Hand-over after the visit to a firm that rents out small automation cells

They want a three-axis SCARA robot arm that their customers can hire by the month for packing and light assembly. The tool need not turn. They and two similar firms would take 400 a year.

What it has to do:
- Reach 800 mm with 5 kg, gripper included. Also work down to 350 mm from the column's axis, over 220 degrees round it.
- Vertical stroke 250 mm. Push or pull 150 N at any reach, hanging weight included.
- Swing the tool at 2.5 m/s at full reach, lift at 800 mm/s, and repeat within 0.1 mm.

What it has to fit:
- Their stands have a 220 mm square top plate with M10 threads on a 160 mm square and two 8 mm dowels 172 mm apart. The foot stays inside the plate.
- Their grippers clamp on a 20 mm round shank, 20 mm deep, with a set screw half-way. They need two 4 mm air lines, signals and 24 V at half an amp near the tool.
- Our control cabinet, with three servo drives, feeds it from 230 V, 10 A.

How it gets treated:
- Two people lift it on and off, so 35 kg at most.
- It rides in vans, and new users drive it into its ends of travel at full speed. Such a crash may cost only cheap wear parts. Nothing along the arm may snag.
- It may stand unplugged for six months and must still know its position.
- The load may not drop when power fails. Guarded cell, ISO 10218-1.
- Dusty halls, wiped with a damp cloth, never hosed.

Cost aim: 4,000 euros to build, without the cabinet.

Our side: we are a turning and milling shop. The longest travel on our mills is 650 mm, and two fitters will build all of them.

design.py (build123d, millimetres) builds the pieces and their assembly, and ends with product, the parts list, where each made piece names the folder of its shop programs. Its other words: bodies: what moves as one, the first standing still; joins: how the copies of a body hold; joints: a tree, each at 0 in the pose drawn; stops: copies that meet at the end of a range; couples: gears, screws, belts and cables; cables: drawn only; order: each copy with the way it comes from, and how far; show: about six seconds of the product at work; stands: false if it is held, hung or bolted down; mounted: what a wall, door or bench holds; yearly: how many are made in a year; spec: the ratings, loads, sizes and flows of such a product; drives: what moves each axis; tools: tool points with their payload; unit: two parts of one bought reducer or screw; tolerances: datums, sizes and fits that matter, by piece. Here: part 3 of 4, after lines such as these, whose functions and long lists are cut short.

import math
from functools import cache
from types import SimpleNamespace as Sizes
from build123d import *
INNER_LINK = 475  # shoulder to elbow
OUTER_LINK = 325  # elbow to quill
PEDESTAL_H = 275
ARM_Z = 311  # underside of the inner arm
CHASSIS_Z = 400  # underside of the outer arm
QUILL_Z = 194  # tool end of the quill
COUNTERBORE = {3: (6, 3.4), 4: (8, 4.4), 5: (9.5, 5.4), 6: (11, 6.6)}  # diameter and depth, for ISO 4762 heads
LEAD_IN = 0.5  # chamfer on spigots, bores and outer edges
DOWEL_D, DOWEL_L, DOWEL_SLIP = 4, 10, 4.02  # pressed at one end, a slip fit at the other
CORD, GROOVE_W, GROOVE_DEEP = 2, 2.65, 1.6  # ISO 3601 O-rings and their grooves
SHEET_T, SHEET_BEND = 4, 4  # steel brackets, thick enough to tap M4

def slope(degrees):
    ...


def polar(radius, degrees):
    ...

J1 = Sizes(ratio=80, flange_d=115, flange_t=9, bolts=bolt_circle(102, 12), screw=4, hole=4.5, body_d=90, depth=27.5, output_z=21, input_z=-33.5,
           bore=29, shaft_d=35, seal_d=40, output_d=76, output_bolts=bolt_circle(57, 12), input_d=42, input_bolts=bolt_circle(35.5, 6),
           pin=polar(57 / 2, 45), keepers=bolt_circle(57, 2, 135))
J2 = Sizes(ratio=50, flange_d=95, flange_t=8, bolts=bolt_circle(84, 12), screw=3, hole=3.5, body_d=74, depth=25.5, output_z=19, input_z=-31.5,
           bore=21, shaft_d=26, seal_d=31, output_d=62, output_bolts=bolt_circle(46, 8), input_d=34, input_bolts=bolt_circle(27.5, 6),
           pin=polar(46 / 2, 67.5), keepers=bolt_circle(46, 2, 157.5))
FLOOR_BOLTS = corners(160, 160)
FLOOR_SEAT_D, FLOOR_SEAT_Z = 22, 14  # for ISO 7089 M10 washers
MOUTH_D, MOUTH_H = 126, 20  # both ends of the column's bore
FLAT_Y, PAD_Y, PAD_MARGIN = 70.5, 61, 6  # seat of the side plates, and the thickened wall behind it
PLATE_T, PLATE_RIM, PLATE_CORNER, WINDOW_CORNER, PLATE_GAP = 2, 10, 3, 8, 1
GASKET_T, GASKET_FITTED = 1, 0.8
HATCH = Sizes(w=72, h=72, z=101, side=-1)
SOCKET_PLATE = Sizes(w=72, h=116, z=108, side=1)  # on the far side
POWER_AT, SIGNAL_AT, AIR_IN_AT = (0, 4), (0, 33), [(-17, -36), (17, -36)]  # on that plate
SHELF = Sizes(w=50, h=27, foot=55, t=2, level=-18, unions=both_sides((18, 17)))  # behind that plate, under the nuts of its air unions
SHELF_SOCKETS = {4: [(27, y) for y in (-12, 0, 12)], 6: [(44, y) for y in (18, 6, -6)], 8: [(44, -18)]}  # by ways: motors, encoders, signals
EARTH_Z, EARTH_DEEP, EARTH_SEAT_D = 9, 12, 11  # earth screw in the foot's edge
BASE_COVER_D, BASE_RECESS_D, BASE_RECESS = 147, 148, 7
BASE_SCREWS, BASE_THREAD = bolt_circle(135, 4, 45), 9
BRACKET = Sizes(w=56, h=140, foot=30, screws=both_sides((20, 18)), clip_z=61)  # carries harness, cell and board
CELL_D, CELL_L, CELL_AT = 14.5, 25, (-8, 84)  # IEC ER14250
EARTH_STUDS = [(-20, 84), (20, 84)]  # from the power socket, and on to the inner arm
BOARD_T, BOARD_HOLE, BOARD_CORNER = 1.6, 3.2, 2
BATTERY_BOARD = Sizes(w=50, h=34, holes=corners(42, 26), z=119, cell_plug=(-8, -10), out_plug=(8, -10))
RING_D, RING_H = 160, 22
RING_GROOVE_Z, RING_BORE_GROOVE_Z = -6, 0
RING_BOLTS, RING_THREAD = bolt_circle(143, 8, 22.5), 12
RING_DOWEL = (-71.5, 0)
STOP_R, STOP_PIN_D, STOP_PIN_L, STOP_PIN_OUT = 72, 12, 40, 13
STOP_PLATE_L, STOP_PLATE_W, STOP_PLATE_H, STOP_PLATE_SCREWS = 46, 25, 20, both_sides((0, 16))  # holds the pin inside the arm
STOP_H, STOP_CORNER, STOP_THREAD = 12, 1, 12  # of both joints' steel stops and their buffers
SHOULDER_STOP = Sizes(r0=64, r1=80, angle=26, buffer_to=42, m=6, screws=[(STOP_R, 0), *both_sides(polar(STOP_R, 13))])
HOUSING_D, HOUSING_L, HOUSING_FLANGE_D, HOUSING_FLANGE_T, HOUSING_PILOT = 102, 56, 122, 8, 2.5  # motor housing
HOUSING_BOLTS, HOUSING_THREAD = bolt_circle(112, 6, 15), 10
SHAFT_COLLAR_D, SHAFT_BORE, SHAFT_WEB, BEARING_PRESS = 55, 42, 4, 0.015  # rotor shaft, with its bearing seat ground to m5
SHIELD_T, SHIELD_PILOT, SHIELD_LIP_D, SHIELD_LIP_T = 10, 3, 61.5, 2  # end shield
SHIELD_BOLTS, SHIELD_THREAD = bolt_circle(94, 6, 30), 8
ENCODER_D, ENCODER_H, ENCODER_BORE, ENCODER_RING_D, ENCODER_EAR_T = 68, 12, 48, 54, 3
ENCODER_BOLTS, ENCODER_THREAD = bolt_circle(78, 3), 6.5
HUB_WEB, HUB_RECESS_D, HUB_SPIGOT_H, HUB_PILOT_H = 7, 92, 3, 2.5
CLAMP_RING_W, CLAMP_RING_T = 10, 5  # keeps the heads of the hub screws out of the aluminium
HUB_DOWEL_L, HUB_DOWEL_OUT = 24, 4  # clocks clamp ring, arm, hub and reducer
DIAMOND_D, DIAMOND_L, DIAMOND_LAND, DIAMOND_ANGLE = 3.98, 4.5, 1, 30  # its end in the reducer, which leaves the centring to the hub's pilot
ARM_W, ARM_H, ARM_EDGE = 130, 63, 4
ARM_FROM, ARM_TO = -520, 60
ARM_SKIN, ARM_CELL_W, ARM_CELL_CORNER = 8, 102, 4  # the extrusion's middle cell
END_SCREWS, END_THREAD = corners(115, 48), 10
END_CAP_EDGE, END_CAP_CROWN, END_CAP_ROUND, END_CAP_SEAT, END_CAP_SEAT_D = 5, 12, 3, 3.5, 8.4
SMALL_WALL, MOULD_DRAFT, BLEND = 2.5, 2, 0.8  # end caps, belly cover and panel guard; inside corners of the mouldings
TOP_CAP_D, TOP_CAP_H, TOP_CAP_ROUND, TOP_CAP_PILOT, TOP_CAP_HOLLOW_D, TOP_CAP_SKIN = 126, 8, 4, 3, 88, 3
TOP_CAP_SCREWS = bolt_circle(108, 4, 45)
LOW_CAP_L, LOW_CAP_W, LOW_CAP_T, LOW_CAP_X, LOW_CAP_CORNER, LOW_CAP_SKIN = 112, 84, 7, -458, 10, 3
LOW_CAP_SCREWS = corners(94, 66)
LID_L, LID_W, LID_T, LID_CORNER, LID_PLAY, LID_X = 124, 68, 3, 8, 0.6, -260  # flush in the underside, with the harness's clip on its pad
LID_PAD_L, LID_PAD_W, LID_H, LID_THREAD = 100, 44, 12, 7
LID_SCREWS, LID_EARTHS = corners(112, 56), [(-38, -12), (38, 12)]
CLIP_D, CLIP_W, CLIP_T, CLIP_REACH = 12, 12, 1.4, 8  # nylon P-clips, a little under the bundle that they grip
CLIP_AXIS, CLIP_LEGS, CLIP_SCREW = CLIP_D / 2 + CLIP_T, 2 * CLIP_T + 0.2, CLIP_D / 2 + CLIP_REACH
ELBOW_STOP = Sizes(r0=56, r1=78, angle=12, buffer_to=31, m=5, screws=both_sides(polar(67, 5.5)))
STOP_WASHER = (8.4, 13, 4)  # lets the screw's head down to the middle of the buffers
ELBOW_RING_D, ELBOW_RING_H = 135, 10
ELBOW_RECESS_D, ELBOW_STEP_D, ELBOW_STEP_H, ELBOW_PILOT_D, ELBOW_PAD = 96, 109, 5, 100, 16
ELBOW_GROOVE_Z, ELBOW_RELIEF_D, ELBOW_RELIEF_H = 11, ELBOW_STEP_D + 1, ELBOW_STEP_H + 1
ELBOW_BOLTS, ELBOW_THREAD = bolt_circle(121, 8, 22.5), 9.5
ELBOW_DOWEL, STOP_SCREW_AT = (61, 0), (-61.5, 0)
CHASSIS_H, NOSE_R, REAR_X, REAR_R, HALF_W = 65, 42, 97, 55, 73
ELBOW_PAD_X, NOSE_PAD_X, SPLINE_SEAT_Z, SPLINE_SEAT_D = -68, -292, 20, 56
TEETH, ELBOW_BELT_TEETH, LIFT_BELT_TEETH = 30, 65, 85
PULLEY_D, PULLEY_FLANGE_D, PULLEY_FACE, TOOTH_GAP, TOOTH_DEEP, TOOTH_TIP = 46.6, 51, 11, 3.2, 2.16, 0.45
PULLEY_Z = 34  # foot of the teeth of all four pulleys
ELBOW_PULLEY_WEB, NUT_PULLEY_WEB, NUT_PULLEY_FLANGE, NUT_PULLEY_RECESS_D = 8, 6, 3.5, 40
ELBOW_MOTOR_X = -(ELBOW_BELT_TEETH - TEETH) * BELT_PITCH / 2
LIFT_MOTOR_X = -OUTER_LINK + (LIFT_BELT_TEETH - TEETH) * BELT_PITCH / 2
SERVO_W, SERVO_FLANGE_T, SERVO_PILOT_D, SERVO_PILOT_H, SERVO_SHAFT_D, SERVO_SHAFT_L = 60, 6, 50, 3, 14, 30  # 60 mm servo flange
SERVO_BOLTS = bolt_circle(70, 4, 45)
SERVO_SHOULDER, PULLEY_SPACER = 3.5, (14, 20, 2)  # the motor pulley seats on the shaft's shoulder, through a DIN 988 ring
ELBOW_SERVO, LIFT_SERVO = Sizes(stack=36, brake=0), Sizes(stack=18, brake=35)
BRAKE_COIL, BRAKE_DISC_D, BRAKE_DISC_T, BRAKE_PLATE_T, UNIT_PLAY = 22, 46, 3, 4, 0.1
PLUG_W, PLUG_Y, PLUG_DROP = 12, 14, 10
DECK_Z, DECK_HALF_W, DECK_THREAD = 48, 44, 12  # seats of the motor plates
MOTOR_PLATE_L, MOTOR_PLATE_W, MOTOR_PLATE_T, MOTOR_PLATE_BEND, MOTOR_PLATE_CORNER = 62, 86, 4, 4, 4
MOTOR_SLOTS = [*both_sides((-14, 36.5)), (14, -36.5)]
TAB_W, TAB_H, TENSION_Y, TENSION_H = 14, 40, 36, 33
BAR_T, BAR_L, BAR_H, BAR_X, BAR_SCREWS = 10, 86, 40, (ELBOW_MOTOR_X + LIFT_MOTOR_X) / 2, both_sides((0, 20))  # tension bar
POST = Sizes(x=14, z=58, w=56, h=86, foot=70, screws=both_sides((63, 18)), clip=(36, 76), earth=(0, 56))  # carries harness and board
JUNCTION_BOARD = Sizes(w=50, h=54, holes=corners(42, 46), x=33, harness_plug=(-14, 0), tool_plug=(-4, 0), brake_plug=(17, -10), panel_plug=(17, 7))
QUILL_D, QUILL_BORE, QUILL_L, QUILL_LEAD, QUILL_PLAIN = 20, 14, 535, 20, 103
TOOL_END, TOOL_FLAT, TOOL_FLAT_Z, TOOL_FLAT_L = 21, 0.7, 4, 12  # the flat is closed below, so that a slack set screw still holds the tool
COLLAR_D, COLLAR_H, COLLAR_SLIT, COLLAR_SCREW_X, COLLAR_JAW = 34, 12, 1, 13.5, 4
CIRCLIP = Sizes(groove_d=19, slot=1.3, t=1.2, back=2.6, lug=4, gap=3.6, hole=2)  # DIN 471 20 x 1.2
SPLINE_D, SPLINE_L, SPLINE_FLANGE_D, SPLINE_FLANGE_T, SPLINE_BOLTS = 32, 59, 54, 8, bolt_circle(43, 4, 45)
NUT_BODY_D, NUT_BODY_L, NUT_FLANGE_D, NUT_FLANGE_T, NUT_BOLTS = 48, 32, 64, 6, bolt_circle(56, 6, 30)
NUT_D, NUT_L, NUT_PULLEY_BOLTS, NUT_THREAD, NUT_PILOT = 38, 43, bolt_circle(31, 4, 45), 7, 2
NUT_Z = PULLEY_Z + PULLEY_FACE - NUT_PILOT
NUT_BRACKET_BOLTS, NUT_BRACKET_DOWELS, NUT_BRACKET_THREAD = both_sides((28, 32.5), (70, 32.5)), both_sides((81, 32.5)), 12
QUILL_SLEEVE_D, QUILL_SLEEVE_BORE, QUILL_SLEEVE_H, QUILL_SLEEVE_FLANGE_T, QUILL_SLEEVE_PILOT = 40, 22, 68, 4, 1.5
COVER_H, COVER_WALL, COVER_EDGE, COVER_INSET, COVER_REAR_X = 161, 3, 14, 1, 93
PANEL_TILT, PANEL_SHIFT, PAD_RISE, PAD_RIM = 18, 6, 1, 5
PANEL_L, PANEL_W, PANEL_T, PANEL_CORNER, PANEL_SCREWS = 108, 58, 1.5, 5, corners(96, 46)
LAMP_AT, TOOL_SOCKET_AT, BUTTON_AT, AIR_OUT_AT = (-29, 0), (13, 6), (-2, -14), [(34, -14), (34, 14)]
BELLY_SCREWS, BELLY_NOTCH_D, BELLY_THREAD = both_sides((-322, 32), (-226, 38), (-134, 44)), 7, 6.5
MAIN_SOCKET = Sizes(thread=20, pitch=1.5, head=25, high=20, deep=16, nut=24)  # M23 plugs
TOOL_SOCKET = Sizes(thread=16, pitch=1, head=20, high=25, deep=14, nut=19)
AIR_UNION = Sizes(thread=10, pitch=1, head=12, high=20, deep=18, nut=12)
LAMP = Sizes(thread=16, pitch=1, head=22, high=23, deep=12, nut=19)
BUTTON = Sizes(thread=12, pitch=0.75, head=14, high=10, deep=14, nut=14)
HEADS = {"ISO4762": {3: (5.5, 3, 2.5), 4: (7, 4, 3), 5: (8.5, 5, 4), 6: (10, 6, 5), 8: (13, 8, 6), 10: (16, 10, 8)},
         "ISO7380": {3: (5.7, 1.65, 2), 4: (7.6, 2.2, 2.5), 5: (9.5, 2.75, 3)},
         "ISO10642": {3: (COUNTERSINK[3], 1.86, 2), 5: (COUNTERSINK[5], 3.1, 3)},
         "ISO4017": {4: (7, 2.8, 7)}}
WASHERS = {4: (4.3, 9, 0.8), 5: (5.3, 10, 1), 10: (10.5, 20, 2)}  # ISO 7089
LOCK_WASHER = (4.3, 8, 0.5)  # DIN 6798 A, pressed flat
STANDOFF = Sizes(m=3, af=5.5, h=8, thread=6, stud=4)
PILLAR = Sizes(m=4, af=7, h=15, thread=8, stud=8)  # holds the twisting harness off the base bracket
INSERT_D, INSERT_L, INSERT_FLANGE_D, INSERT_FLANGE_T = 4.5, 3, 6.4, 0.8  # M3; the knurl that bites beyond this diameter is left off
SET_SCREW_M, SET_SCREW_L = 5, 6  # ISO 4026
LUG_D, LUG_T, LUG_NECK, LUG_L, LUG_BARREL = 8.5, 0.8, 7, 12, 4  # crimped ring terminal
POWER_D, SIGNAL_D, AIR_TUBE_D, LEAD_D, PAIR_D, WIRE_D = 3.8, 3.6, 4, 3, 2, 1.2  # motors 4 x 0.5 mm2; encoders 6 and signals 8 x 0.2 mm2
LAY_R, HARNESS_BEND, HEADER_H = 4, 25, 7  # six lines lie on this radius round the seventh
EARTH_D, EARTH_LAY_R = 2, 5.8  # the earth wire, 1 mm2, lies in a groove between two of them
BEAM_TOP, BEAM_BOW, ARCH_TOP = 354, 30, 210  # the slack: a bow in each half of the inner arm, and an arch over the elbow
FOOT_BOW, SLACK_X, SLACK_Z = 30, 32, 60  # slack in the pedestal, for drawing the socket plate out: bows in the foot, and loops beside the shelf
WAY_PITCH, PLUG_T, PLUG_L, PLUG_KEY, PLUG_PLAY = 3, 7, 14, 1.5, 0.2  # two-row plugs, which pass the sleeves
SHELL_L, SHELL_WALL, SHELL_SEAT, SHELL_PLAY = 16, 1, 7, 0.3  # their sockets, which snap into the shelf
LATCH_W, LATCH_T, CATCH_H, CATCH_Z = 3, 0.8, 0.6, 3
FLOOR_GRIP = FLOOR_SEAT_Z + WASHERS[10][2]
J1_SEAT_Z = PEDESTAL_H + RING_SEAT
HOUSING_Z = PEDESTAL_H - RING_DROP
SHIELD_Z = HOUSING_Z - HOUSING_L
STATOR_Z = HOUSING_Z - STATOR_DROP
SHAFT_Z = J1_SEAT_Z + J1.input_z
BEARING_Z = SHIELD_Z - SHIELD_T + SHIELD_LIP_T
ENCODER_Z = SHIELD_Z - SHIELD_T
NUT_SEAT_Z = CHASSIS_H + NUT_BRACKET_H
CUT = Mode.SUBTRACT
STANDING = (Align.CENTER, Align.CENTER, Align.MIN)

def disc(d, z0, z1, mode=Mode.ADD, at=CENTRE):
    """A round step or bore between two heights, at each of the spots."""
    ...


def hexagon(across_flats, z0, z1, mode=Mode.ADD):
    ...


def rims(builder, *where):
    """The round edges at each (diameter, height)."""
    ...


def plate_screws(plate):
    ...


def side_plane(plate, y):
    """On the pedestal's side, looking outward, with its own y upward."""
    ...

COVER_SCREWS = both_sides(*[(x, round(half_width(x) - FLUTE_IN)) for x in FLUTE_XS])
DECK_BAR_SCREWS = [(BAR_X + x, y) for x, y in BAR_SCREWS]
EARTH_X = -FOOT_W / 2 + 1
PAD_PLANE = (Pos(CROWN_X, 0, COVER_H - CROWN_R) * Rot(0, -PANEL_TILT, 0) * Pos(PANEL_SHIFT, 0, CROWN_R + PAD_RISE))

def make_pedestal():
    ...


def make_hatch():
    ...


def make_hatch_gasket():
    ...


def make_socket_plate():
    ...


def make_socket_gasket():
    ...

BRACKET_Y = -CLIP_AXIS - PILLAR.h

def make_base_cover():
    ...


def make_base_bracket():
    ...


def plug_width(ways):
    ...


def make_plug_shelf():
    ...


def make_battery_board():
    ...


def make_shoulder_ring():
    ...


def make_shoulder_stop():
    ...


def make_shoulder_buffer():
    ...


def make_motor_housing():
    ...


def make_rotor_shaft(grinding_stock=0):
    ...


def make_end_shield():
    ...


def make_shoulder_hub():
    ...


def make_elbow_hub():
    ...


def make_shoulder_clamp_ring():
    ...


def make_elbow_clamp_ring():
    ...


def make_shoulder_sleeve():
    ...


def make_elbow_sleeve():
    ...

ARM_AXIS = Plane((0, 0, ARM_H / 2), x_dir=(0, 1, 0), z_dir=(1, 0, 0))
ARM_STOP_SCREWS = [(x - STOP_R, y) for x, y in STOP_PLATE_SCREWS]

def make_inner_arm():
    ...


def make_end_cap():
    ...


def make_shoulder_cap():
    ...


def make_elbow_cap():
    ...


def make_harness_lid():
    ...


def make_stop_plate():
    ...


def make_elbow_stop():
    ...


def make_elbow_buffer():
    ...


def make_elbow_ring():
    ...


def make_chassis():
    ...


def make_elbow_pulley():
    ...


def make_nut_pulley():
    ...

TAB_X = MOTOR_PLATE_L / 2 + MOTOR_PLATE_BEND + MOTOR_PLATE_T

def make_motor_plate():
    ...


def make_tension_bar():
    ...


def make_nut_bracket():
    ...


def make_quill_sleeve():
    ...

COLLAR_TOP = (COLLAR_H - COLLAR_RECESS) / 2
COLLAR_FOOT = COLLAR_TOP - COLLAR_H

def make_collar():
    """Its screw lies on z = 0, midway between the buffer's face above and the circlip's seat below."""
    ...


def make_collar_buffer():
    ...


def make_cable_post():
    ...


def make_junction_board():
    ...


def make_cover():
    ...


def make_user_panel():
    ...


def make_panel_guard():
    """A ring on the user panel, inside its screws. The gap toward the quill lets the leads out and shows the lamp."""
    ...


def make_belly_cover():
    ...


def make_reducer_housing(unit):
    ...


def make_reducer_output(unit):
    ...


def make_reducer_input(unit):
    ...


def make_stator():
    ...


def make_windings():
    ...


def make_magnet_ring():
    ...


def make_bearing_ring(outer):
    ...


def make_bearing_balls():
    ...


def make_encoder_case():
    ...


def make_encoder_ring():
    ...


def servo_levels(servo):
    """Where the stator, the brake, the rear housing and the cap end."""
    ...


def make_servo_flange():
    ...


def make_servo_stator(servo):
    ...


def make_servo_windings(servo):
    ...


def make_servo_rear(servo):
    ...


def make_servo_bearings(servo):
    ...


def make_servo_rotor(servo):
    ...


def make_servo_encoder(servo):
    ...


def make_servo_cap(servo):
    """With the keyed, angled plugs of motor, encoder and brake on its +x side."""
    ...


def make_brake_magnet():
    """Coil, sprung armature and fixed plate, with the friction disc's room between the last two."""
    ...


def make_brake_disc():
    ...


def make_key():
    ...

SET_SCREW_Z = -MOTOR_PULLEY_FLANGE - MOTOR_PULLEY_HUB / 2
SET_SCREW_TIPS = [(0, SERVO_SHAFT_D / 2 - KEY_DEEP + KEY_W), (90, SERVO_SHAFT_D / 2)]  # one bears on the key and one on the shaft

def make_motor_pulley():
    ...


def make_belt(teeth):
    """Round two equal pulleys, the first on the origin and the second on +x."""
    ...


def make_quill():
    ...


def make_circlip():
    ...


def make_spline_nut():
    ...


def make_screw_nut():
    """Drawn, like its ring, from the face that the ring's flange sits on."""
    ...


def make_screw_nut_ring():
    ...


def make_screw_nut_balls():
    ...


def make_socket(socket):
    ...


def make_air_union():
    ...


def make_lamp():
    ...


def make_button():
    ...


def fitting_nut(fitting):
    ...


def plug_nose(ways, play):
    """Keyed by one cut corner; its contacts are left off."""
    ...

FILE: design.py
def make_inner_plug(ways):
    catch, back = PLUG_T / 2 + SHELL_WALL + UNIT_PLAY, PLUG_T / 2 + SHELL_WALL + UNIT_PLAY + CATCH_H
    with BuildPart() as plug:
        with Locations((0, 0, -PLUG_L / 2)):
            Box(plug_width(ways), PLUG_T, PLUG_L / 2, align=STANDING)
        extrude(plug_nose(ways, 0), PLUG_L / 2)
        with BuildSketch(Plane.YZ):  # the latch
            Polygon((0, -PLUG_L / 2), (back + LATCH_T, -PLUG_L / 2), (back + LATCH_T, CATCH_Z + 2), (back, CATCH_Z + 2), (catch, CATCH_Z + 1), (catch, CATCH_Z),
                    (back, CATCH_Z), (back, 1 - PLUG_L / 2), (0, 1 - PLUG_L / 2), align=None)
        extrude(amount=LATCH_W / 2, both=True)
    return plug.part


def make_inner_socket(ways):
    half, side, top = plug_width(ways) / 2 + SHELL_WALL, PLUG_T / 2 + SHELL_WALL, SHELL_SEAT + SHELF.t
    with BuildPart() as socket:
        Box(2 * half, 2 * side, SHELL_L, align=STANDING)
        with Locations((0, 0, SHELL_SEAT - SHELL_WALL)):  # the flange under the shelf
            Box(2 * (half + SHELL_WALL), 2 * side, SHELL_WALL, align=STANDING)
        with BuildSketch(Plane.XZ):  # the barbs over it
            Polygon((-half - CATCH_H, top), (half + CATCH_H, top), (half, top + CATCH_Z), (-half, top + CATCH_Z), align=None)
        extrude(amount=LATCH_W / 2, both=True)
        with BuildSketch(Plane.YZ):  # the catch for the plug's latch
            Polygon((side, 1), (side + CATCH_H, CATCH_Z), (side, CATCH_Z), align=None)
        extrude(amount=LATCH_W / 2, both=True)
        extrude(plug_nose(ways, PLUG_PLAY), PLUG_L / 2, mode=CUT)
    return socket.part


# ================================================================ bought: small parts
SCREWS = {"Foot earth screw": ("ISO4762", 5, 10), "Ring screw": ("ISO4762", 6, 25),
          "Shoulder reducer screw": ("ISO4762", 4, 16), "Rotor screw": ("ISO4762", 3, 8), "Housing screw": ("ISO4762", 4, 16),
          "Shield screw": ("ISO4762", 3, 16), "Encoder screw": ("ISO4762", 3, 8), "Buffer screw": ("ISO4762", 6, 16),
          "Base cover screw": ("ISO7380", 4, 10), "Bracket screw": ("ISO7380", 4, 8), "Earth screw": ("ISO7380", 4, 6),
          "Hatch screw": ("ISO7380", 4, 10), "Socket plate screw": ("ISO7380", 4, 10), "Battery board screw": ("ISO7380", 3, 6),
          "Clip screw": ("ISO7380", 4, 8), "Shoulder hub screw": ("ISO4762", 4, 25), "Elbow hub screw": ("ISO4762", 4, 25), "Stop plate screw": ("ISO10642", 5, 20),
          "Keeper screw": ("ISO4762", 3, 16), "Lid screw": ("ISO10642", 3, 8), "End cap screw": ("ISO4762", 4, 12), "Shoulder cap screw": ("ISO4762", 4, 10),
          "Elbow cap screw": ("ISO4762", 4, 10), "Stop block screw": ("ISO4762", 5, 16), "Stop screw": ("ISO4762", 8, 12),
          "Elbow ring screw": ("ISO4762", 5, 12), "Elbow reducer screw": ("ISO4762", 3, 16), "Elbow pulley screw": ("ISO4762", 3, 12),
          "Nut pulley screw": ("ISO4762", 4, 12), "Spline nut screw": ("ISO4762", 5, 12), "Nut bracket screw": ("ISO4762", 5, 25),
          "Nut ring screw": ("ISO4762", 4, 25), "Motor screw": ("ISO4762", 4, 10), "Motor plate screw": ("ISO4762", 4, 12),
          "Tension screw": ("ISO4017", 4, 16), "Tension bar screw": ("ISO4762", 4, 50), "Post screw": ("ISO4762", 4, 12),
          "Junction board screw": ("ISO7380", 3, 6), "Cover screw": ("ISO4762", 5, 10), "Belly screw": ("ISO7380", 3, 8),
          "Panel screw": ("ISO7380", 3, 8), "Collar screw": ("ISO4762", 3, 12)}


@cache
def make_screw(standard, m, length):
    head, high, key = HEADS[standard][m]
    top = 0 if standard == "ISO10642" else high
    with BuildPart() as bolt:
        with BuildSketch(Plane.XZ):
            with BuildLine():
                shank = [(0, top), (0, -length), (0.38 * m, -length), (m / 2, 0.12 * m - length)]
                if standard == "ISO4762":
                    Polyline(*shank, (m / 2, 0), (head / 2, 0), (head / 2, 0.9 * high), (0.45 * head, high), close=True)
                elif standard == "ISO4017":
                    Polyline(*shank, (m / 2, high), close=True)
                elif standard == "ISO10642":
                    Polyline(*shank, (m / 2, -high), (head / 2, 0), close=True)
                else:
                    Polyline((0.65 * key, high), *shank, (m / 2, 0), (head / 2, 0), (head / 2, 0.15 * high))
                    RadiusArc((head / 2, 0.15 * high), (0.65 * key, high), -0.6 * head)
            make_face()
        revolve(axis=Axis.Z)
        if standard == "ISO4017":
            hexagon(key, 0, high)
        else:
            hexagon(key, top - 0.55 * high, top, CUT)
    return bolt.part


def screw(name):
    return make_screw(*SCREWS[name])


def make_set_screw():
    with BuildPart() as grub:
        disc(SET_SCREW_M, -SET_SCREW_L, 0)
        chamfer(rims(grub, (SET_SCREW_M, -SET_SCREW_L)), LEAD_IN)
        hexagon(SET_SCREW_M / 2, -SET_SCREW_L / 3, 0, CUT)
    return grub.part


@cache
def make_washer(bore, d, thickness):
    with BuildPart() as washer:
        disc(d, 0, thickness)
        disc(bore, 0, thickness, CUT)
    return washer.part


@cache
def make_pin(d, length):
    with BuildPart() as pin:
        disc(d, 0, length)
        chamfer(pin.edges().filter_by(GeomType.CIRCLE), d / 10)
    return pin.part


def make_hub_dowel():
    """Its lower end bears only on two lands, at +y and -y, and so has room along x."""
    tip = (DIAMOND_LAND / slope(DIAMOND_ANGLE) + math.sqrt(DIAMOND_D**2 - DIAMOND_LAND**2)) / 2
    with BuildPart() as pin:
        add(make_pin(DOWEL_D, HUB_DOWEL_L))
        with BuildSketch(mode=Mode.PRIVATE) as diamond:
            Circle(DIAMOND_D / 2)
            Polygon((0, tip), (-tip * slope(DIAMOND_ANGLE), 0), (0, -tip), (tip * slope(DIAMOND_ANGLE), 0), align=None, mode=Mode.INTERSECT)
        with BuildSketch():
            Circle(DOWEL_D)
            add(diamond.sketch, mode=CUT)
        extrude(amount=DIAMOND_L, mode=CUT)
    return pin.part


def make_o_ring(bore):
    with BuildPart() as ring:
        Torus((bore + CORD) / 2, CORD / 2)
    return ring.part


def make_standoff(size):
    with BuildPart() as standoff:
        hexagon(size.af, 0, size.h)
        disc(size.m, -size.stud, 0)
        disc(size.m, size.h - size.thread, size.h, CUT)
    return standoff.part


def make_insert():
    """Its flange bears on z = 0."""
    with BuildPart() as insert:
        disc(INSERT_D, 0, INSERT_L)
        disc(INSERT_FLANGE_D, -INSERT_FLANGE_T, 0)
        disc(3, -INSERT_FLANGE_T, INSERT_L, CUT)
    return insert.part


@cache
def make_clip(d):
    """Its legs lie on z = 0 toward +x, and what it holds runs along y."""
    with BuildPart() as clip:
        with BuildSketch(Plane.XZ):
            Rectangle(d / 2 + CLIP_REACH + CLIP_W / 2, CLIP_LEGS, align=Align.MIN)
            with Locations((0, d / 2 + CLIP_T)):
                Circle(d / 2 + CLIP_T)
                Circle(d / 2, mode=CUT)
        extrude(amount=CLIP_W / 2, both=True)
        disc(WASHERS[4][0], 0, CLIP_LEGS, CUT, [(d / 2 + CLIP_REACH, 0)])
        fillet(clip.edges().filter_by(Axis.Z).group_by(Axis.X)[-1], 0.4 * CLIP_W)
    return clip.part


def make_cell():
    with BuildPart() as cell:
        disc(CELL_D, -CELL_L / 2, CELL_L / 2)
        chamfer(cell.edges().filter_by(GeomType.CIRCLE), LEAD_IN)
    return cell.part


def make_earth_lug():
    with BuildPart() as lug:
        disc(LUG_D, 0, LUG_T)
        Box(LUG_NECK + 1, LUG_BARREL - 1, LUG_T, align=(Align.MIN, Align.CENTER, Align.MIN))
        with Locations(Plane.YZ):
            disc(LUG_BARREL, LUG_NECK, LUG_L, at=[(0, LUG_BARREL / 2)])
        disc(WASHERS[4][0], 0, LUG_T, CUT)
    return lug.part


# ================================================================ where the pieces stand
FLIP = Rot(180, 0, 0)
ARM = Pos(0, 0, ARM_Z)
ELBOW = Pos(-INNER_LINK, 0, CHASSIS_Z)
NOSE = ELBOW * Pos(-OUTER_LINK, 0, 0)
QUILL = Pos(-INNER_LINK - OUTER_LINK, 0, QUILL_Z)
RING, J1_SEAT, J2_SEAT = Pos(0, 0, PEDESTAL_H), Pos(0, 0, J1_SEAT_Z), ELBOW * FLIP
J1_HUB, J2_HUB = J1_SEAT * Pos(0, 0, J1.output_z), J2_SEAT * Pos(0, 0, J2.output_z)
HATCH_SEAT, SOCKET_SEAT = Location(side_plane(HATCH, FLAT_Y)), Location(side_plane(SOCKET_PLATE, FLAT_Y))
SOCKET_FACE = SOCKET_SEAT * Pos(0, 0, GASKET_FITTED + PLATE_T)
FOOT_EARTH = Location(Plane((EARTH_X, 0, EARTH_Z), z_dir=(-1, 0, 0)))
PLUG_SHELF = SOCKET_FACE * Location(Plane((0, SHELF.level, -PLATE_T), x_dir=(0, 0, -1), z_dir=(0, -1, 0)))
INNER_SOCKETS = {ways: [PLUG_SHELF * Pos(x, y, SHELF.t + SHELL_SEAT) * FLIP for x, y in spots] for ways, spots in SHELF_SOCKETS.items()}
BASE_BRACKET = Pos(0, BRACKET_Y, BASE_RECESS) * Rot(0, 0, -90)
CABLE_POST = ELBOW * Pos(POST.x, 0, POST.z)
LEG_OUTSIDE, LEG_INSIDE = Location(Plane((0, 0, 0), x_dir=(0, -1, 0), z_dir=(-1, 0, 0))), Location(Plane.YZ.offset(SHEET_T))
BATTERY_SEAT = BASE_BRACKET * LEG_INSIDE * Pos(0, BATTERY_BOARD.z, 0)
JUNCTION_SEAT = CABLE_POST * Pos(JUNCTION_BOARD.x, 0, SHEET_T)
CELL_CLIP = BASE_BRACKET * LEG_INSIDE * Pos(*CELL_AT, 0)
CELL = CELL_CLIP * Pos(0, 0, CELL_D / 2 + CLIP_T) * Rot(-90, 0, 0)
LID = ARM * Pos(LID_X, 0, 0)
EARTH_LUGS = [*[BASE_BRACKET * LEG_OUTSIDE * Pos(-y, z, 0) * Rot(0, 0, turn) for (y, z), turn in zip(EARTH_STUDS, (90, -90))],
              *[LID * Pos(x, y, LID_H) * Rot(0, 0, turn) for (x, y), turn in zip(LID_EARTHS, (0, 180))], CABLE_POST * LEG_INSIDE * Pos(*POST.earth, 0)]
CLIP_PILLAR = BASE_BRACKET * LEG_OUTSIDE * Pos(CLIP_SCREW, BRACKET.clip_z, 0)
HARNESS_CLIPS = [CLIP_PILLAR * Pos(-CLIP_SCREW, 0, PILLAR.h), LID * Pos(0, 0, LID_H) * Rot(0, 0, 90), CABLE_POST * LEG_INSIDE * Pos(*POST.clip, 0) * Rot(0, 0, 180)]
ARM_ENDS = [ARM * Location(ARM_AXIS.offset(ARM_TO)) * Rot(0, 0, 180), ARM * Location(ARM_AXIS.offset(ARM_FROM)) * FLIP]  # the caps' gates look down
ARM_TOP, ELBOW_CAP = ARM * Pos(0, 0, ARM_H), ARM * Pos(LOW_CAP_X, 0, 0) * FLIP
RING_TOP, ELBOW_SEAT = RING * Pos(0, 0, RING_H), ARM_TOP * Pos(-INNER_LINK, 0, 0)
MOTOR_PLATES = [ELBOW * Pos(ELBOW_MOTOR_X, 0, DECK_Z) * Rot(0, 0, 180), ELBOW * Pos(LIFT_MOTOR_X, 0, DECK_Z)]
ELBOW_MOTOR, LIFT_MOTOR = MOTORS = [ELBOW * Pos(x, 0, DECK_Z + MOTOR_PLATE_T) for x in (ELBOW_MOTOR_X, LIFT_MOTOR_X)]
IN_MESH = Rot(0, 0, 90)  # turns a motor's shaft until its pulley meets the belt's teeth
MOTOR_PULLEYS = [motor * Pos(0, 0, PULLEY_Z - DECK_Z - MOTOR_PLATE_T) * IN_MESH for motor in MOTORS]
BELT_LEVEL = Pos(0, 0, PULLEY_Z + PULLEY_FACE / 2)
NUT_SEAT = NOSE * Pos(0, 0, NUT_SEAT_Z)
COLLARS = [QUILL * Pos(0, 0, TOOL_END - COLLAR_FOOT), QUILL * Pos(0, 0, QUILL_L + COLLAR_FOOT) * FLIP]
COVER = ELBOW * Pos(0, 0, CHASSIS_H)
PANEL = COVER * PAD_PLANE
PANEL_FACE = PANEL * Pos(0, 0, PANEL_T)


def above(frame, spots, z):
    """Places for parts that stand on the frame's level z."""
    return [frame * Pos(x, y, z) for x, y in spots]


def below(frame, spots, z):
    """Places for parts that hang under the frame's level z."""
    return [frame * Pos(x, y, z) * FLIP for x, y in spots]


def beside(frame, stop):
    """Places for the two buffers of a stop."""
    return [frame * Rot(0, 0, side * (stop.angle + stop.buffer_to) / 2) for side in (1, -1)]


def radial(frame, spot, z):
    """The place at a spot, with its x pointing away from the frame's axis."""
    return frame * Pos(*spot, z) * Rot(0, 0, math.degrees(math.atan2(spot[1], spot[0])))


def sunk(m):
    return COUNTERBORE[m][1]


if __name__ == "__main__":
    dowel, standoff, end_cap, motor_plate = make_pin(DOWEL_D, DOWEL_L), make_standoff(STANDOFF), make_end_cap(), make_motor_plate()
    shoulder_buffer, collar, collar_buffer, air_union = make_shoulder_buffer(), make_collar(), make_collar_buffer(), make_air_union()
    main_socket, servo_flange, motor_pulley, key, set_screw = make_socket(MAIN_SOCKET), make_servo_flange(), make_motor_pulley(), make_key(), make_set_screw()
    earth_lug, insert, elbow_buffer, circlip, hub_dowel = make_earth_lug(), make_insert(), make_elbow_buffer(), make_circlip(), make_hub_dowel()
    plugs, sockets = [{ways: make(ways) for ways in INNER_SOCKETS} for make in (make_inner_plug, make_inner_socket)]
    floor_bolt = make_screw("ISO4762", 10, FLOOR_GRIP)  # ISO 4762 M10x35; the length that is screwed into the table is left off
    assembly = Compound(children=[
        Pos() * make_pedestal(),  # Pedestal-1

        *[place * make_washer(*WASHERS[10]) for place in above(Pos(), FLOOR_BOLTS, FLOOR_SEAT_Z)],  # Floor washer
        *[place * floor_bolt for place in above(Pos(), FLOOR_BOLTS, FLOOR_GRIP)],  # Floor bolt
        FOOT_EARTH * make_washer(*WASHERS[5]),  # Foot earth washer-1
        FOOT_EARTH * Pos(0, 0, WASHERS[5][2]) * screw("Foot earth screw"),  # Foot earth screw-1
        Pos(0, 0, BASE_RECESS - SHEET_T) * make_base_cover(),  # Base cover-1
        *[place * screw("Base cover screw") for place in below(Pos(), BASE_SCREWS, BASE_RECESS - SHEET_T)],  # Base cover screw
        BASE_BRACKET * make_base_bracket(),  # Base bracket-1
        *[place * screw("Bracket screw") for place in above(BASE_BRACKET, BRACKET.screws, SHEET_T)],  # Bracket screw
        *[place * earth_lug for place in EARTH_LUGS],  # Earth lug
        *[place * Pos(0, 0, LUG_T) * make_washer(*LOCK_WASHER) for place in EARTH_LUGS],  # Earth washer
        *[place * Pos(0, 0, LUG_T + LOCK_WASHER[2]) * screw("Earth screw") for place in EARTH_LUGS],  # Earth screw
        *[place * standoff for place in above(BATTERY_SEAT, BATTERY_BOARD.holes, 0) + above(JUNCTION_SEAT, JUNCTION_BOARD.holes, 0)],  # Standoff
        BATTERY_SEAT * Pos(0, 0, STANDOFF.h) * make_battery_board(),  # Battery board-1
        *[place * screw("Battery board screw") for place in above(BATTERY_SEAT, BATTERY_BOARD.holes, STANDOFF.h + BOARD_T)],  # Battery board screw
        CELL * make_cell(),  # Backup cell-1
        CELL_CLIP * make_clip(CELL_D),  # Cell clip-1
        CLIP_PILLAR * make_standoff(PILLAR),  # Clip pillar-1
        *[place * make_clip(CLIP_D) for place in HARNESS_CLIPS],  # Harness clip
        *[place * Pos(x, 0, CLIP_LEGS) * screw("Clip screw") for place, x in zip(HARNESS_CLIPS + [CELL_CLIP], [CLIP_SCREW] * 3 + [CELL_D / 2 + CLIP_REACH])],  # Clip screw
        HATCH_SEAT * make_hatch_gasket(),  # Hatch gasket-1
        HATCH_SEAT * Pos(0, 0, GASKET_FITTED) * make_hatch(),  # Hatch-1
        *[place * screw("Hatch screw") for place in above(HATCH_SEAT, plate_screws(HATCH), GASKET_FITTED + PLATE_T)],  # Hatch screw
        SOCKET_SEAT * make_socket_gasket(),  # Socket plate gasket-1
        SOCKET_SEAT * Pos(0, 0, GASKET_FITTED) * make_socket_plate(),  # Socket plate-1
        *[place * screw("Socket plate screw") for place in above(SOCKET_FACE, plate_screws(SOCKET_PLATE), 0)],  # Socket plate screw
        SOCKET_FACE * Pos(*POWER_AT) * main_socket,  # Power socket-1
        SOCKET_FACE * Pos(*SIGNAL_AT) * main_socket,  # Signal socket-1
        *[place * fitting_nut(MAIN_SOCKET) for place in below(SOCKET_FACE, [POWER_AT, SIGNAL_AT], -PLATE_T)],  # Socket nut
        *[place * air_union for place in above(SOCKET_FACE, AIR_IN_AT, 0) + above(PANEL_FACE, AIR_OUT_AT, 0)],  # Air union
        *[place * fitting_nut(AIR_UNION) for place in below(SOCKET_FACE, AIR_IN_AT, -PLATE_T - SHELF.t) + below(PANEL, AIR_OUT_AT, 0)],  # Union nut
        PLUG_SHELF * make_plug_shelf(),  # Plug shelf-1
        *[place * sockets[4] for place in INNER_SOCKETS[4]],  # Motor socket
        *[place * sockets[6] for place in INNER_SOCKETS[6]],  # Encoder socket
        *[place * sockets[8] for place in INNER_SOCKETS[8]],  # Junction socket
        *[place * plugs[4] for place in INNER_SOCKETS[4]],  # Motor plug
        *[place * plugs[6] for place in INNER_SOCKETS[6]],  # Encoder plug
        *[place * plugs[8] for place in INNER_SOCKETS[8]],  # Junction plug

        RING * make_shoulder_ring(),  # Shoulder ring-1
        RING * Pos(*RING_DOWEL, -DOWEL_L / 2) * dowel,  # Dowel-1
        RING * Pos(0, 0, RING_GROOVE_Z) * make_o_ring(MOUTH_D - 2 * CORD),  # Pedestal O-ring-1
        RING * Pos(0, 0, RING_BORE_GROOVE_Z) * make_o_ring(J1.body_d),  # Shoulder O-ring-1
        *[place * screw("Ring screw") for place in above(RING, RING_BOLTS, RING_H - sunk(6))],  # Ring screw
        RING_TOP * make_shoulder_stop(),  # Shoulder stop-1
        *[place * shoulder_buffer for place in beside(RING_TOP, SHOULDER_STOP)],  # Shoulder buffer
        *[place * screw("Buffer screw") for place in above(RING_TOP, SHOULDER_STOP.screws, STOP_H - sunk(SHOULDER_STOP.m))],  # Buffer screw
        J1_SEAT * make_reducer_housing(J1),  # Shoulder reducer housing-1
        J1_SEAT * make_reducer_output(J1),  # Shoulder reducer output-1
        J1_SEAT * make_reducer_input(J1),  # Shoulder wave generator-1
        *[place * screw("Shoulder reducer screw") for place in above(J1_SEAT, J1.bolts, J1.flange_t)],  # Shoulder reducer screw
        Pos(0, 0, SHAFT_Z) * make_rotor_shaft(),  # Rotor shaft-1
        *[place * screw("Rotor screw") for place in below(Pos(), J1.input_bolts, SHAFT_Z - SHAFT_WEB)],  # Rotor screw
        Pos(0, 0, HOUSING_Z) * make_motor_housing(),  # Motor housing-1
        *[place * screw("Housing screw") for place in below(Pos(), HOUSING_BOLTS, HOUSING_Z - HOUSING_FLANGE_T)],  # Housing screw
        Pos(0, 0, STATOR_Z) * make_stator(),  # Shoulder stator-1
        Pos(0, 0, STATOR_Z) * make_windings(),  # Shoulder windings-1
        Pos(0, 0, STATOR_Z) * make_magnet_ring(),  # Shoulder rotor-1
        Pos(0, 0, SHIELD_Z) * make_end_shield(),  # End shield-1
        *[place * screw("Shield screw") for place in below(Pos(), SHIELD_BOLTS, SHIELD_Z - SHIELD_T)],  # Shield screw
        Pos(0, 0, BEARING_Z) * make_bearing_ring(outer=True),  # Tail bearing outer ring-1
        Pos(0, 0, BEARING_Z) * make_bearing_ring(outer=False),  # Tail bearing inner ring-1
        Pos(0, 0, BEARING_Z) * make_bearing_balls(),  # Tail bearing balls-1
        Pos(0, 0, ENCODER_Z) * make_encoder_case(),  # Shoulder encoder-1
        Pos(0, 0, ENCODER_Z) * make_encoder_ring(),  # Shoulder encoder ring-1
        *[place * screw("Encoder screw") for place in below(Pos(), ENCODER_BOLTS, ENCODER_Z - ENCODER_EAR_T)],  # Encoder screw

        J1_HUB * make_shoulder_hub(),  # Shoulder hub-1
        *[radial(hub, unit.pin, -HUB_DOWEL_OUT) * hub_dowel for hub, unit in ((J1_HUB, J1), (J2_HUB, J2))],  # Hub dowel
        *[place * screw("Keeper screw") for hub, unit in ((J1_HUB, J1), (J2_HUB, J2)) for place in above(hub, unit.keepers, HUB_WEB + ARM_SKIN + CLAMP_RING_T)],  # Keeper screw
        J1_HUB * Pos(0, 0, HUB_WEB + HUB_SPIGOT_H) * make_shoulder_sleeve(),  # Shoulder sleeve-1
        ARM * make_inner_arm(),  # Inner arm-1
        ARM * Pos(0, 0, ARM_SKIN) * make_shoulder_clamp_ring(),  # Shoulder clamp ring-1
        *[place * screw("Shoulder hub screw") for place in above(ARM, J1.output_bolts, ARM_SKIN + CLAMP_RING_T)],  # Shoulder hub screw
        ARM * Pos(-STOP_R, 0, ARM_SKIN) * make_stop_plate(),  # Stop plate-1
        ARM * Pos(STOP_PIN_D / 2 + SET_SCREW_L - STOP_R, 0, ARM_SKIN + STOP_PLATE_H / 2) * Rot(0, 90, 0) * set_screw,  # Stop pin screw-1
        *[place * screw("Stop plate screw") for place in below(ARM, ARM_STOP_SCREWS, 0)],  # Stop plate screw
        ARM * Pos(-STOP_R, 0, -STOP_PIN_OUT) * make_pin(STOP_PIN_D, STOP_PIN_L),  # Stop pin-1
        LID * make_harness_lid(),  # Harness lid-1
        *[place * screw("Lid screw") for place in below(LID, LID_SCREWS, 0)],  # Lid screw
        *[place * end_cap for place in ARM_ENDS],  # End cap
        *[place * screw("End cap screw") for end in ARM_ENDS for place in above(end, END_SCREWS, END_CAP_SEAT)],  # End cap screw
        ARM_TOP * make_shoulder_cap(),  # Shoulder cap-1
        *[place * screw("Shoulder cap screw") for place in above(ARM_TOP, TOP_CAP_SCREWS, TOP_CAP_H - sunk(4))],  # Shoulder cap screw
        ELBOW_CAP * make_elbow_cap(),  # Elbow cap-1
        *[place * screw("Elbow cap screw") for place in above(ELBOW_CAP, LOW_CAP_SCREWS, LOW_CAP_T - sunk(4))],  # Elbow cap screw
        ELBOW_SEAT * make_elbow_stop(),  # Elbow stop-1
        *[place * elbow_buffer for place in beside(ELBOW_SEAT, ELBOW_STOP)],  # Elbow buffer
        *[place * screw("Stop block screw") for place in above(ELBOW_SEAT, ELBOW_STOP.screws, STOP_H - sunk(ELBOW_STOP.m))],  # Stop block screw
        J2_HUB * make_elbow_hub(),  # Elbow hub-1
        J2_HUB * Pos(0, 0, HUB_WEB + HUB_SPIGOT_H) * make_elbow_sleeve(),  # Elbow sleeve-1
        J2_HUB * Pos(0, 0, HUB_WEB + ARM_SKIN) * make_elbow_clamp_ring(),  # Elbow clamp ring-1
        *[place * screw("Elbow hub screw") for place in above(J2_HUB, J2.output_bolts, HUB_WEB + ARM_SKIN + CLAMP_RING_T)],  # Elbow hub screw

        J2_SEAT * make_reducer_housing(J2),  # Elbow reducer housing-1
        J2_SEAT * make_reducer_output(J2),  # Elbow reducer output-1
        J2_SEAT * make_reducer_input(J2),  # Elbow wave generator-1
        *[place * screw("Elbow reducer screw") for place in above(J2_SEAT, J2.bolts, J2.flange_t)],  # Elbow reducer screw
        ELBOW * make_elbow_ring(),  # Elbow ring-1
        ELBOW * Pos(*ELBOW_DOWEL, -DOWEL_L / 2) * dowel,  # Dowel-2
        ELBOW * Pos(0, 0, ELBOW_GROOVE_Z) * make_o_ring(ELBOW_PILOT_D - 2 * CORD),  # Chassis O-ring-1
        ELBOW * Pos(0, 0, ELBOW_GROOVE_Z) * make_o_ring(J2.body_d),  # Elbow O-ring-1
        *[place * screw("Elbow ring screw") for place in below(ELBOW, ELBOW_BOLTS, sunk(5) - ELBOW_RING_H)],  # Elbow ring screw
        ELBOW * Pos(*STOP_SCREW_AT, -ELBOW_RING_H) * FLIP * make_washer(*STOP_WASHER),  # Stop washer-1
        ELBOW * Pos(*STOP_SCREW_AT, -ELBOW_RING_H - STOP_WASHER[2]) * FLIP * screw("Stop screw"),  # Stop screw-1
        ELBOW * make_chassis(),  # Chassis-1
        ELBOW * Pos(0, 0, PULLEY_Z) * make_elbow_pulley(),  # Elbow pulley-1
        *[place * screw("Elbow pulley screw") for place in above(ELBOW, J2.input_bolts, ELBOW_PULLEY_WEB - J2.input_z)],  # Elbow pulley screw
        ELBOW * BELT_LEVEL * Rot(0, 0, 180) * make_belt(ELBOW_BELT_TEETH),  # Elbow belt-1
        NOSE * BELT_LEVEL * make_belt(LIFT_BELT_TEETH),  # Lift belt-1
        *[place * motor_plate for place in MOTOR_PLATES],  # Motor plate
        *[place * make_washer(*WASHERS[4]) for plate in MOTOR_PLATES for place in above(plate, MOTOR_SLOTS, MOTOR_PLATE_T)],  # Motor plate washer
        *[place * screw("Motor plate screw") for plate in MOTOR_PLATES for place in above(plate, MOTOR_SLOTS, MOTOR_PLATE_T + WASHERS[4][2])],  # Motor plate screw
        *[plate * Pos(TAB_X - MOTOR_PLATE_T, TENSION_Y, TENSION_H) * Rot(0, -90, 0) * screw("Tension screw") for plate in MOTOR_PLATES],  # Tension screw
        ELBOW * Pos(BAR_X, 0, DECK_Z) * make_tension_bar(),  # Tension bar-1
        *[place * screw("Tension bar screw") for place in above(ELBOW, DECK_BAR_SCREWS, DECK_Z + BAR_H)],  # Tension bar screw
        ELBOW_MOTOR * servo_flange,  # Elbow motor flange-1
        ELBOW_MOTOR * make_servo_stator(ELBOW_SERVO),  # Elbow stator-1
        ELBOW_MOTOR * make_servo_windings(ELBOW_SERVO),  # Elbow windings-1
        ELBOW_MOTOR * make_servo_rear(ELBOW_SERVO),  # Elbow motor rear-1
        ELBOW_MOTOR * make_servo_bearings(ELBOW_SERVO),  # Elbow motor bearings-1
        ELBOW_MOTOR * IN_MESH * make_servo_rotor(ELBOW_SERVO),  # Elbow rotor-1
        ELBOW_MOTOR * make_servo_encoder(ELBOW_SERVO),  # Elbow encoder-1
        ELBOW_MOTOR * make_servo_cap(ELBOW_SERVO),  # Elbow motor cap-1
        LIFT_MOTOR * servo_flange,  # Lift motor flange-1
        LIFT_MOTOR * make_servo_stator(LIFT_SERVO),  # Lift stator-1
        LIFT_MOTOR * make_servo_windings(LIFT_SERVO),  # Lift windings-1
        LIFT_MOTOR * make_servo_rear(LIFT_SERVO),  # Lift motor rear-1
        LIFT_MOTOR * make_servo_bearings(LIFT_SERVO),  # Lift motor bearings-1
        LIFT_MOTOR * IN_MESH * make_servo_rotor(LIFT_SERVO),  # Lift rotor-1
        LIFT_MOTOR * make_brake_magnet(),  # Lift brake-1
        LIFT_MOTOR * make_brake_disc(),  # Lift brake disc-1
        LIFT_MOTOR * make_servo_encoder(LIFT_SERVO),  # Lift encoder-1
        LIFT_MOTOR * make_servo_cap(LIFT_SERVO),  # Lift motor cap-1
        *[place * screw("Motor screw") for motor in MOTORS for place in above(motor, SERVO_BOLTS, SERVO_FLANGE_T)],  # Motor screw
        *[motor * IN_MESH * key for motor in MOTORS],  # Key
        *[motor * Pos(0, 0, -SERVO_SHOULDER) * FLIP * make_washer(*PULLEY_SPACER) for motor in MOTORS],  # Pulley spacer
        *[place * motor_pulley for place in MOTOR_PULLEYS],  # Motor pulley
        *[place * Rot(0, 0, a) * Pos(r + SET_SCREW_L, 0, SET_SCREW_Z) * Rot(0, 90, 0) * set_screw for place in MOTOR_PULLEYS for a, r in SET_SCREW_TIPS],  # Set screw
        CABLE_POST * make_cable_post(),  # Cable post-1
        *[place * screw("Post screw") for place in above(CABLE_POST, POST.screws, SHEET_T)],  # Post screw
        JUNCTION_SEAT * Pos(0, 0, STANDOFF.h) * make_junction_board(),  # Junction board-1
        *[place * screw("Junction board screw") for place in above(JUNCTION_SEAT, JUNCTION_BOARD.holes, STANDOFF.h + BOARD_T)],  # Junction board screw

        NOSE * Pos(0, 0, SPLINE_SEAT_Z) * make_spline_nut(),  # Spline nut-1
        *[place * screw("Spline nut screw") for place in above(NOSE, SPLINE_BOLTS, SPLINE_SEAT_Z + SPLINE_FLANGE_T - sunk(5))],  # Spline nut screw
        NOSE * Pos(0, 0, CHASSIS_H) * make_nut_bracket(),  # Nut bracket-1
        *[place * dowel for place in above(NOSE, NUT_BRACKET_DOWELS, CHASSIS_H - DOWEL_L / 2)],  # Bracket dowel
        *[place * screw("Nut bracket screw") for place in above(NUT_SEAT, NUT_BRACKET_BOLTS, 0)],  # Nut bracket screw
        NUT_SEAT * make_screw_nut_ring(),  # Screw nut ring-1
        NUT_SEAT * make_screw_nut(),  # Screw nut-1
        NUT_SEAT * make_screw_nut_balls(),  # Screw nut bearing balls-1
        NOSE * Pos(0, 0, PULLEY_Z) * make_nut_pulley(),  # Nut pulley-1
        *[place * screw("Nut pulley screw") for place in below(NOSE, NUT_PULLEY_BOLTS, NUT_Z - NUT_PULLEY_WEB)],  # Nut pulley screw
        NUT_SEAT * Pos(0, 0, NUT_FLANGE_T) * make_quill_sleeve(),  # Quill sleeve-1
        *[place * screw("Nut ring screw") for place in above(NUT_SEAT, NUT_BOLTS, NUT_FLANGE_T + QUILL_SLEEVE_FLANGE_T)],  # Nut ring screw
        QUILL * make_quill(),  # Quill-1
        *[place * collar for place in COLLARS],  # Collar
        *[place * Pos(COLLAR_SCREW_X, -COLLAR_JAW, 0) * Rot(90, 0, 0) * screw("Collar screw") for place in COLLARS],  # Collar screw
        *[place * Pos(0, 0, COLLAR_TOP) * collar_buffer for place in COLLARS],  # Collar buffer
        *[place * Pos(0, 0, -COLLAR_TOP - CIRCLIP.t) * Rot(0, 0, -90) * circlip for place in COLLARS],  # Circlip

        COVER * make_cover(),  # Cover-1
        *[place * screw("Cover screw") for place in above(COVER, COVER_SCREWS, COVER_WALL)],  # Cover screw
        ELBOW * make_belly_cover(),  # Belly cover-1
        *[place * screw("Belly screw") for place in below(ELBOW, BELLY_SCREWS, -SMALL_WALL)],  # Belly screw
        PANEL * make_user_panel(),  # User panel-1
        PANEL_FACE * make_panel_guard(),  # Panel guard-1
        *[place * screw("Panel screw") for place in above(PANEL_FACE, PANEL_SCREWS, SMALL_WALL)],  # Panel screw
        *[place * insert for place in above(PANEL, PANEL_SCREWS, -COVER_WALL)],  # Panel insert
        PANEL_FACE * Pos(*LAMP_AT) * make_lamp(),  # Lamp-1
        PANEL_FACE * Pos(*TOOL_SOCKET_AT) * make_socket(TOOL_SOCKET),  # Tool socket-1
        PANEL_FACE * Pos(*BUTTON_AT) * make_button(),  # Brake button-1
        *[place * fitting_nut(LAMP) for place in below(PANEL, [LAMP_AT, TOOL_SOCKET_AT], 0)],  # Fitting nut
        PANEL * Pos(*BUTTON_AT) * FLIP * fitting_nut(BUTTON),  # Button nut-1
    ])


# ================================================================ cables
UP, DOWN, LEFT, RIGHT, FRONT, BACK = [0, 0, 1], [0, 0, -1], [-1, 0, 0], [1, 0, 0], [0, -1, 0], [0, 1, 0]
PANEL_WAY = [*polar(1, 90 + PANEL_TILT)[:1], 0, polar(1, 90 + PANEL_TILT)[1]]
HEADER_TOP = STANDOFF.h + BOARD_T + HEADER_H
BASE, BEAM, HEAD = "base", "inner arm", "outer arm"


def point(frame, x=0, y=0, z=0):
    return [round(v, 2) for v in (frame * Pos(x, y, z)).position]


def corner(body, frame, x=0, y=0, z=0):
    return body, (frame * Pos(x, y, z)).position


def in_base(x, y, z):
    return BASE, Vector(x, y, z)


def in_beam(x, y, z):
    return BEAM, Vector(x, y, z)


def in_head(x, y, z):
    return corner(HEAD, ELBOW, x, y, z)


def level_with(other, z):
    """Straight over or under another corner; in the outer arm, z counts from the chassis's underside."""
    body, spot = other
    return body, Vector(spot.X, spot.Y, z + CHASSIS_Z * (body == HEAD))


def cable(d, finish, way):
    """Runs straight from corner to corner, and rounds each as widely as its neighbours let it."""
    runs = [b - a for (_, a), (_, b) in zip(way, way[1:])]
    wanted = [0, *[HARNESS_BEND * slope(a.get_angle(b) / 2) for a, b in zip(runs, runs[1:])], 0]
    share = [min(1, run.length / max(a + b, 1)) for run, a, b in zip(runs, wanted, wanted[1:])]
    through = []
    for k, (body, spot) in enumerate(way):
        near = slice(max(k - 1, 0), k + 1)
        for side, run in zip((-1, 1), runs[near]):
            at = spot + run.normalized() * side * wanted[k] * min(share[near])
            if not through or math.dist(at, through[-1][1]) > 0.5:
                through.append([body, [round(v, 2) for v in at], [round(v, 3) for v in run.normalized()]])
    return {"d": d, "finish": finish, "through": through}


def through_clip(body, k, way):
    return [corner(body, HARNESS_CLIPS[k], 0, side * way * CLIP_W / 2, CLIP_AXIS) for side in (-1, 1)]


def bow(x0, z0, x1, z1, side):
    return [in_beam(x0, 0, z0), in_beam((x0 + x1) / 2, side * BEAM_BOW, (z0 + z1) / 2), in_beam(x1, 0, z1)]


# The middle of the harness. Between two clips lie 540 mm at the shoulder and 585 at the elbow, so it twists by 240 degrees a metre at most.
BEAM_LEVEL, POST_CLIP = ARM_Z + LID_H + CLIP_AXIS, through_clip(HEAD, 2, 1)
TO_LID = [*through_clip(BASE, 0, 1), in_beam(0, 0, BEAM_TOP), *bow(-STOP_R - STOP_PLATE_W, BEAM_TOP, LID_X + LID_PAD_L / 2, BEAM_LEVEL, -1)]
TRUNK = [*TO_LID, *through_clip(BEAM, 1, 1), *bow(LID_X - LID_PAD_L / 2, BEAM_LEVEL, 2 * HARNESS_BEND - INNER_LINK, BEAM_LEVEL, 1),
         in_beam(-INNER_LINK, 0, BEAM_LEVEL), in_head(0, 0, ARCH_TOP), level_with(POST_CLIP[0], ARCH_TOP), *POST_CLIP]


def strand(angle, radius=LAY_R):
    """Keeps its place beside the middle of the harness, from the base's clip to the cable post's."""
    offset, spots, way = Vector(polar(radius, angle)), [spot for _, spot in TRUNK], []
    runs = [(b - a).normalized() for a, b in zip(spots, spots[1:])]
    for (body, spot), before, after in zip(TRUNK, runs[:1] + runs, runs + runs[-1:]):
        mitre = (before + after).normalized()
        way.append((body, spot + offset - before * offset.dot(mitre) / before.dot(mitre)))
        offset -= mitre * 2 * offset.dot(mitre)
    return way


def looped(start, floor, way, bowed=0):
    """Down to a slack loop in the foot, which may bow to one side, and up into the way; the loops let the socket plate come out."""
    down, up = level_with(start, floor), level_with(way[0], floor)
    aside = (down[1] - up[1]).normalized().cross(Vector(0, 0, bowed * FOOT_BOW))
    bight = [(body, spot + aside) for body, spot in (down, up)] if bowed else []
    return [start, down, *bight, up, *way]


def inner_plug(ways, k):
    return corner(BASE, INNER_SOCKETS[ways][k], z=-PLUG_L / 2)


def socket_back(spot, dx, dz, deep=MAIN_SOCKET.deep):
    return corner(BASE, SOCKET_FACE, spot[0] - dx, spot[1] + dz, -deep)


def pigtail(ways, k, spot, dx, dz):
    start, end = corner(BASE, INNER_SOCKETS[ways][k], z=SHELL_L), socket_back(spot, dx, dz)
    return [start, level_with(start, end[1].Z), end]


def shoulder_lead(plug, floor, spot, z, passing):
    """Passes beside the shelf, and runs up to the shoulder's motor or encoder."""
    low = SOCKET_PLATE.z
    return looped(plug, floor, [in_base(*passing, low), in_base(*spot, z - 2 * HARNESS_BEND), in_base(*spot, z)])


def forward(way, level, x):
    """From the end of a way to this level, and along the outer arm as far as x."""
    turn = level_with(way[-1], level)
    return [*way, turn, in_head(x, turn[1].Y, level)]


def into_motor(way, motor, servo, side):
    plug = corner(HEAD, motor, (SERVO_W + PLUG_W) / 2, side * PLUG_Y, servo_levels(servo)[3] - PLUG_DROP - PLUG_W / 2)
    return [*way, level_with(plug, way[-1][1].Z - CHASSIS_Z), plug]


def into_fitting(fitting, spot, reach):
    return [corner(HEAD, PANEL_FACE, *spot, -fitting.deep - back) for back in (reach, 0)]


def elbow_line(plug, floor, angle, radius, level, side, bowed):
    return into_motor(forward(looped(plug, floor, strand(angle, radius), bowed), level, -POST.x), ELBOW_MOTOR, ELBOW_SERVO, side)


def lift_line(plug, floor, angle, level, side, bowed):
    return into_motor(forward(looped(plug, floor, strand(angle), bowed), level, BAR_X + BAR_T), LIFT_MOTOR, LIFT_SERVO, side)


def air_tube(k, floor, angle, level, rise_at, bowed):
    union, end = socket_back(AIR_IN_AT[k], 0, 0, AIR_UNION.deep), into_fitting(AIR_UNION, AIR_OUT_AT[k], 16)
    way = looped((BASE, union[1] - Vector(0, 3 * AIR_TUBE_D)), floor, strand(angle), bowed)
    return [union, *way, level_with(way[-1], level), in_head(*rise_at, level), in_head(*rise_at, end[0][1].Z - CHASSIS_Z), *end]


def header(spot, dy=0):
    return corner(HEAD, JUNCTION_SEAT, spot[0], spot[1] + dy, HEADER_TOP)


def signal_cable():
    way, end = looped(inner_plug(8, 0), 24, strand(30), bowed=1), header(JUNCTION_BOARD.harness_plug)
    return [*way, level_with(way[-1], 104), level_with(end, 104), end]


def board_lead(start, level, y, x):
    """Up from the junction board, and forward on the near side of the cable post."""
    return [start, level_with(start, level), in_head(POST.x, y, level), in_head(x, y, level)]


def cell_lead(side):
    start, end = corner(BASE, CELL, side, 0, CELL_L / 2), corner(BASE, BATTERY_SEAT, BATTERY_BOARD.cell_plug[0] + side, BATTERY_BOARD.cell_plug[1], HEADER_TOP)
    (x, y, z), (_, out, level) = start[1], end[1] - Vector(0, 5)
    return [start, in_base(x, y, z + 4), in_base(x, out, z + 4), in_base(x, out, level), end]

def battery_lead(k):
    """A pair from the battery board, round the bracket and through a slack loop, to the back of an encoder's socket."""
    start, end = corner(BASE, BATTERY_SEAT, BATTERY_BOARD.out_plug[0] + 4 * (k - 1), BATTERY_BOARD.out_plug[1], HEADER_TOP), corner(BASE, INNER_SOCKETS[6][k], 4, 0, SHELL_L)
    (x, out, z), edge, level = start[1] - Vector(0, 13 - 3 * k), SLACK_X + 3 * (2 - k), start[1].Z + 3 * (1 - k)
    across = [in_base(along, 2 * CLIP_AXIS + 3 * k, level) for along in (edge, end[1].X + 12)]
    return [start, in_base(x, out, z), *looped(in_base(edge, out, level), SLACK_Z, across), level_with(end, level), end]


def barrel(body, k, beyond=0):
    return corner(body, EARTH_LUGS[k], LUG_L + beyond, 0, LUG_BARREL / 2)


def earth_wires():
    """From the power socket to the base bracket, with more slack than any other lead, from there to the harness lid, and on to the cable post."""
    start, lug, first, second = socket_back(POWER_AT, -5, 6), barrel(BASE, 0), strand(300, EARTH_LAY_R), strand(60, EARTH_LAY_R)
    drop = in_base(-SLACK_X, start[1].Y - 2 * CLIP_AXIS, start[1].Z)
    clip, top = len(TO_LID), BRACKET.h + 2 * BASE_RECESS
    return [[start, *looped(drop, SLACK_Z, [in_base(-SLACK_X, 0, top)]), level_with(lug, top), lug],
            [*looped(barrel(BASE, 1), 12, first[:clip + 2]), (BEAM, first[clip + 1][1] - Vector(3)), barrel(BEAM, 2, 3), barrel(BEAM, 2)],
            [barrel(BEAM, 3), barrel(BEAM, 3, 3), (BEAM, second[clip][1] + Vector(3)), *second[clip:], level_with(second[-1], POST.z + POST.earth[1]), barrel(HEAD, 4)]]


ENCODER_LEAD_AT = polar(ENCODER_D / 2 - 3, 150)
MOTOR_LINE, ENCODER_LINE, SIGNAL_LINE = (POWER_D, "orange plastic"), (SIGNAL_D, "green plastic"), (SIGNAL_D, "grey plastic")
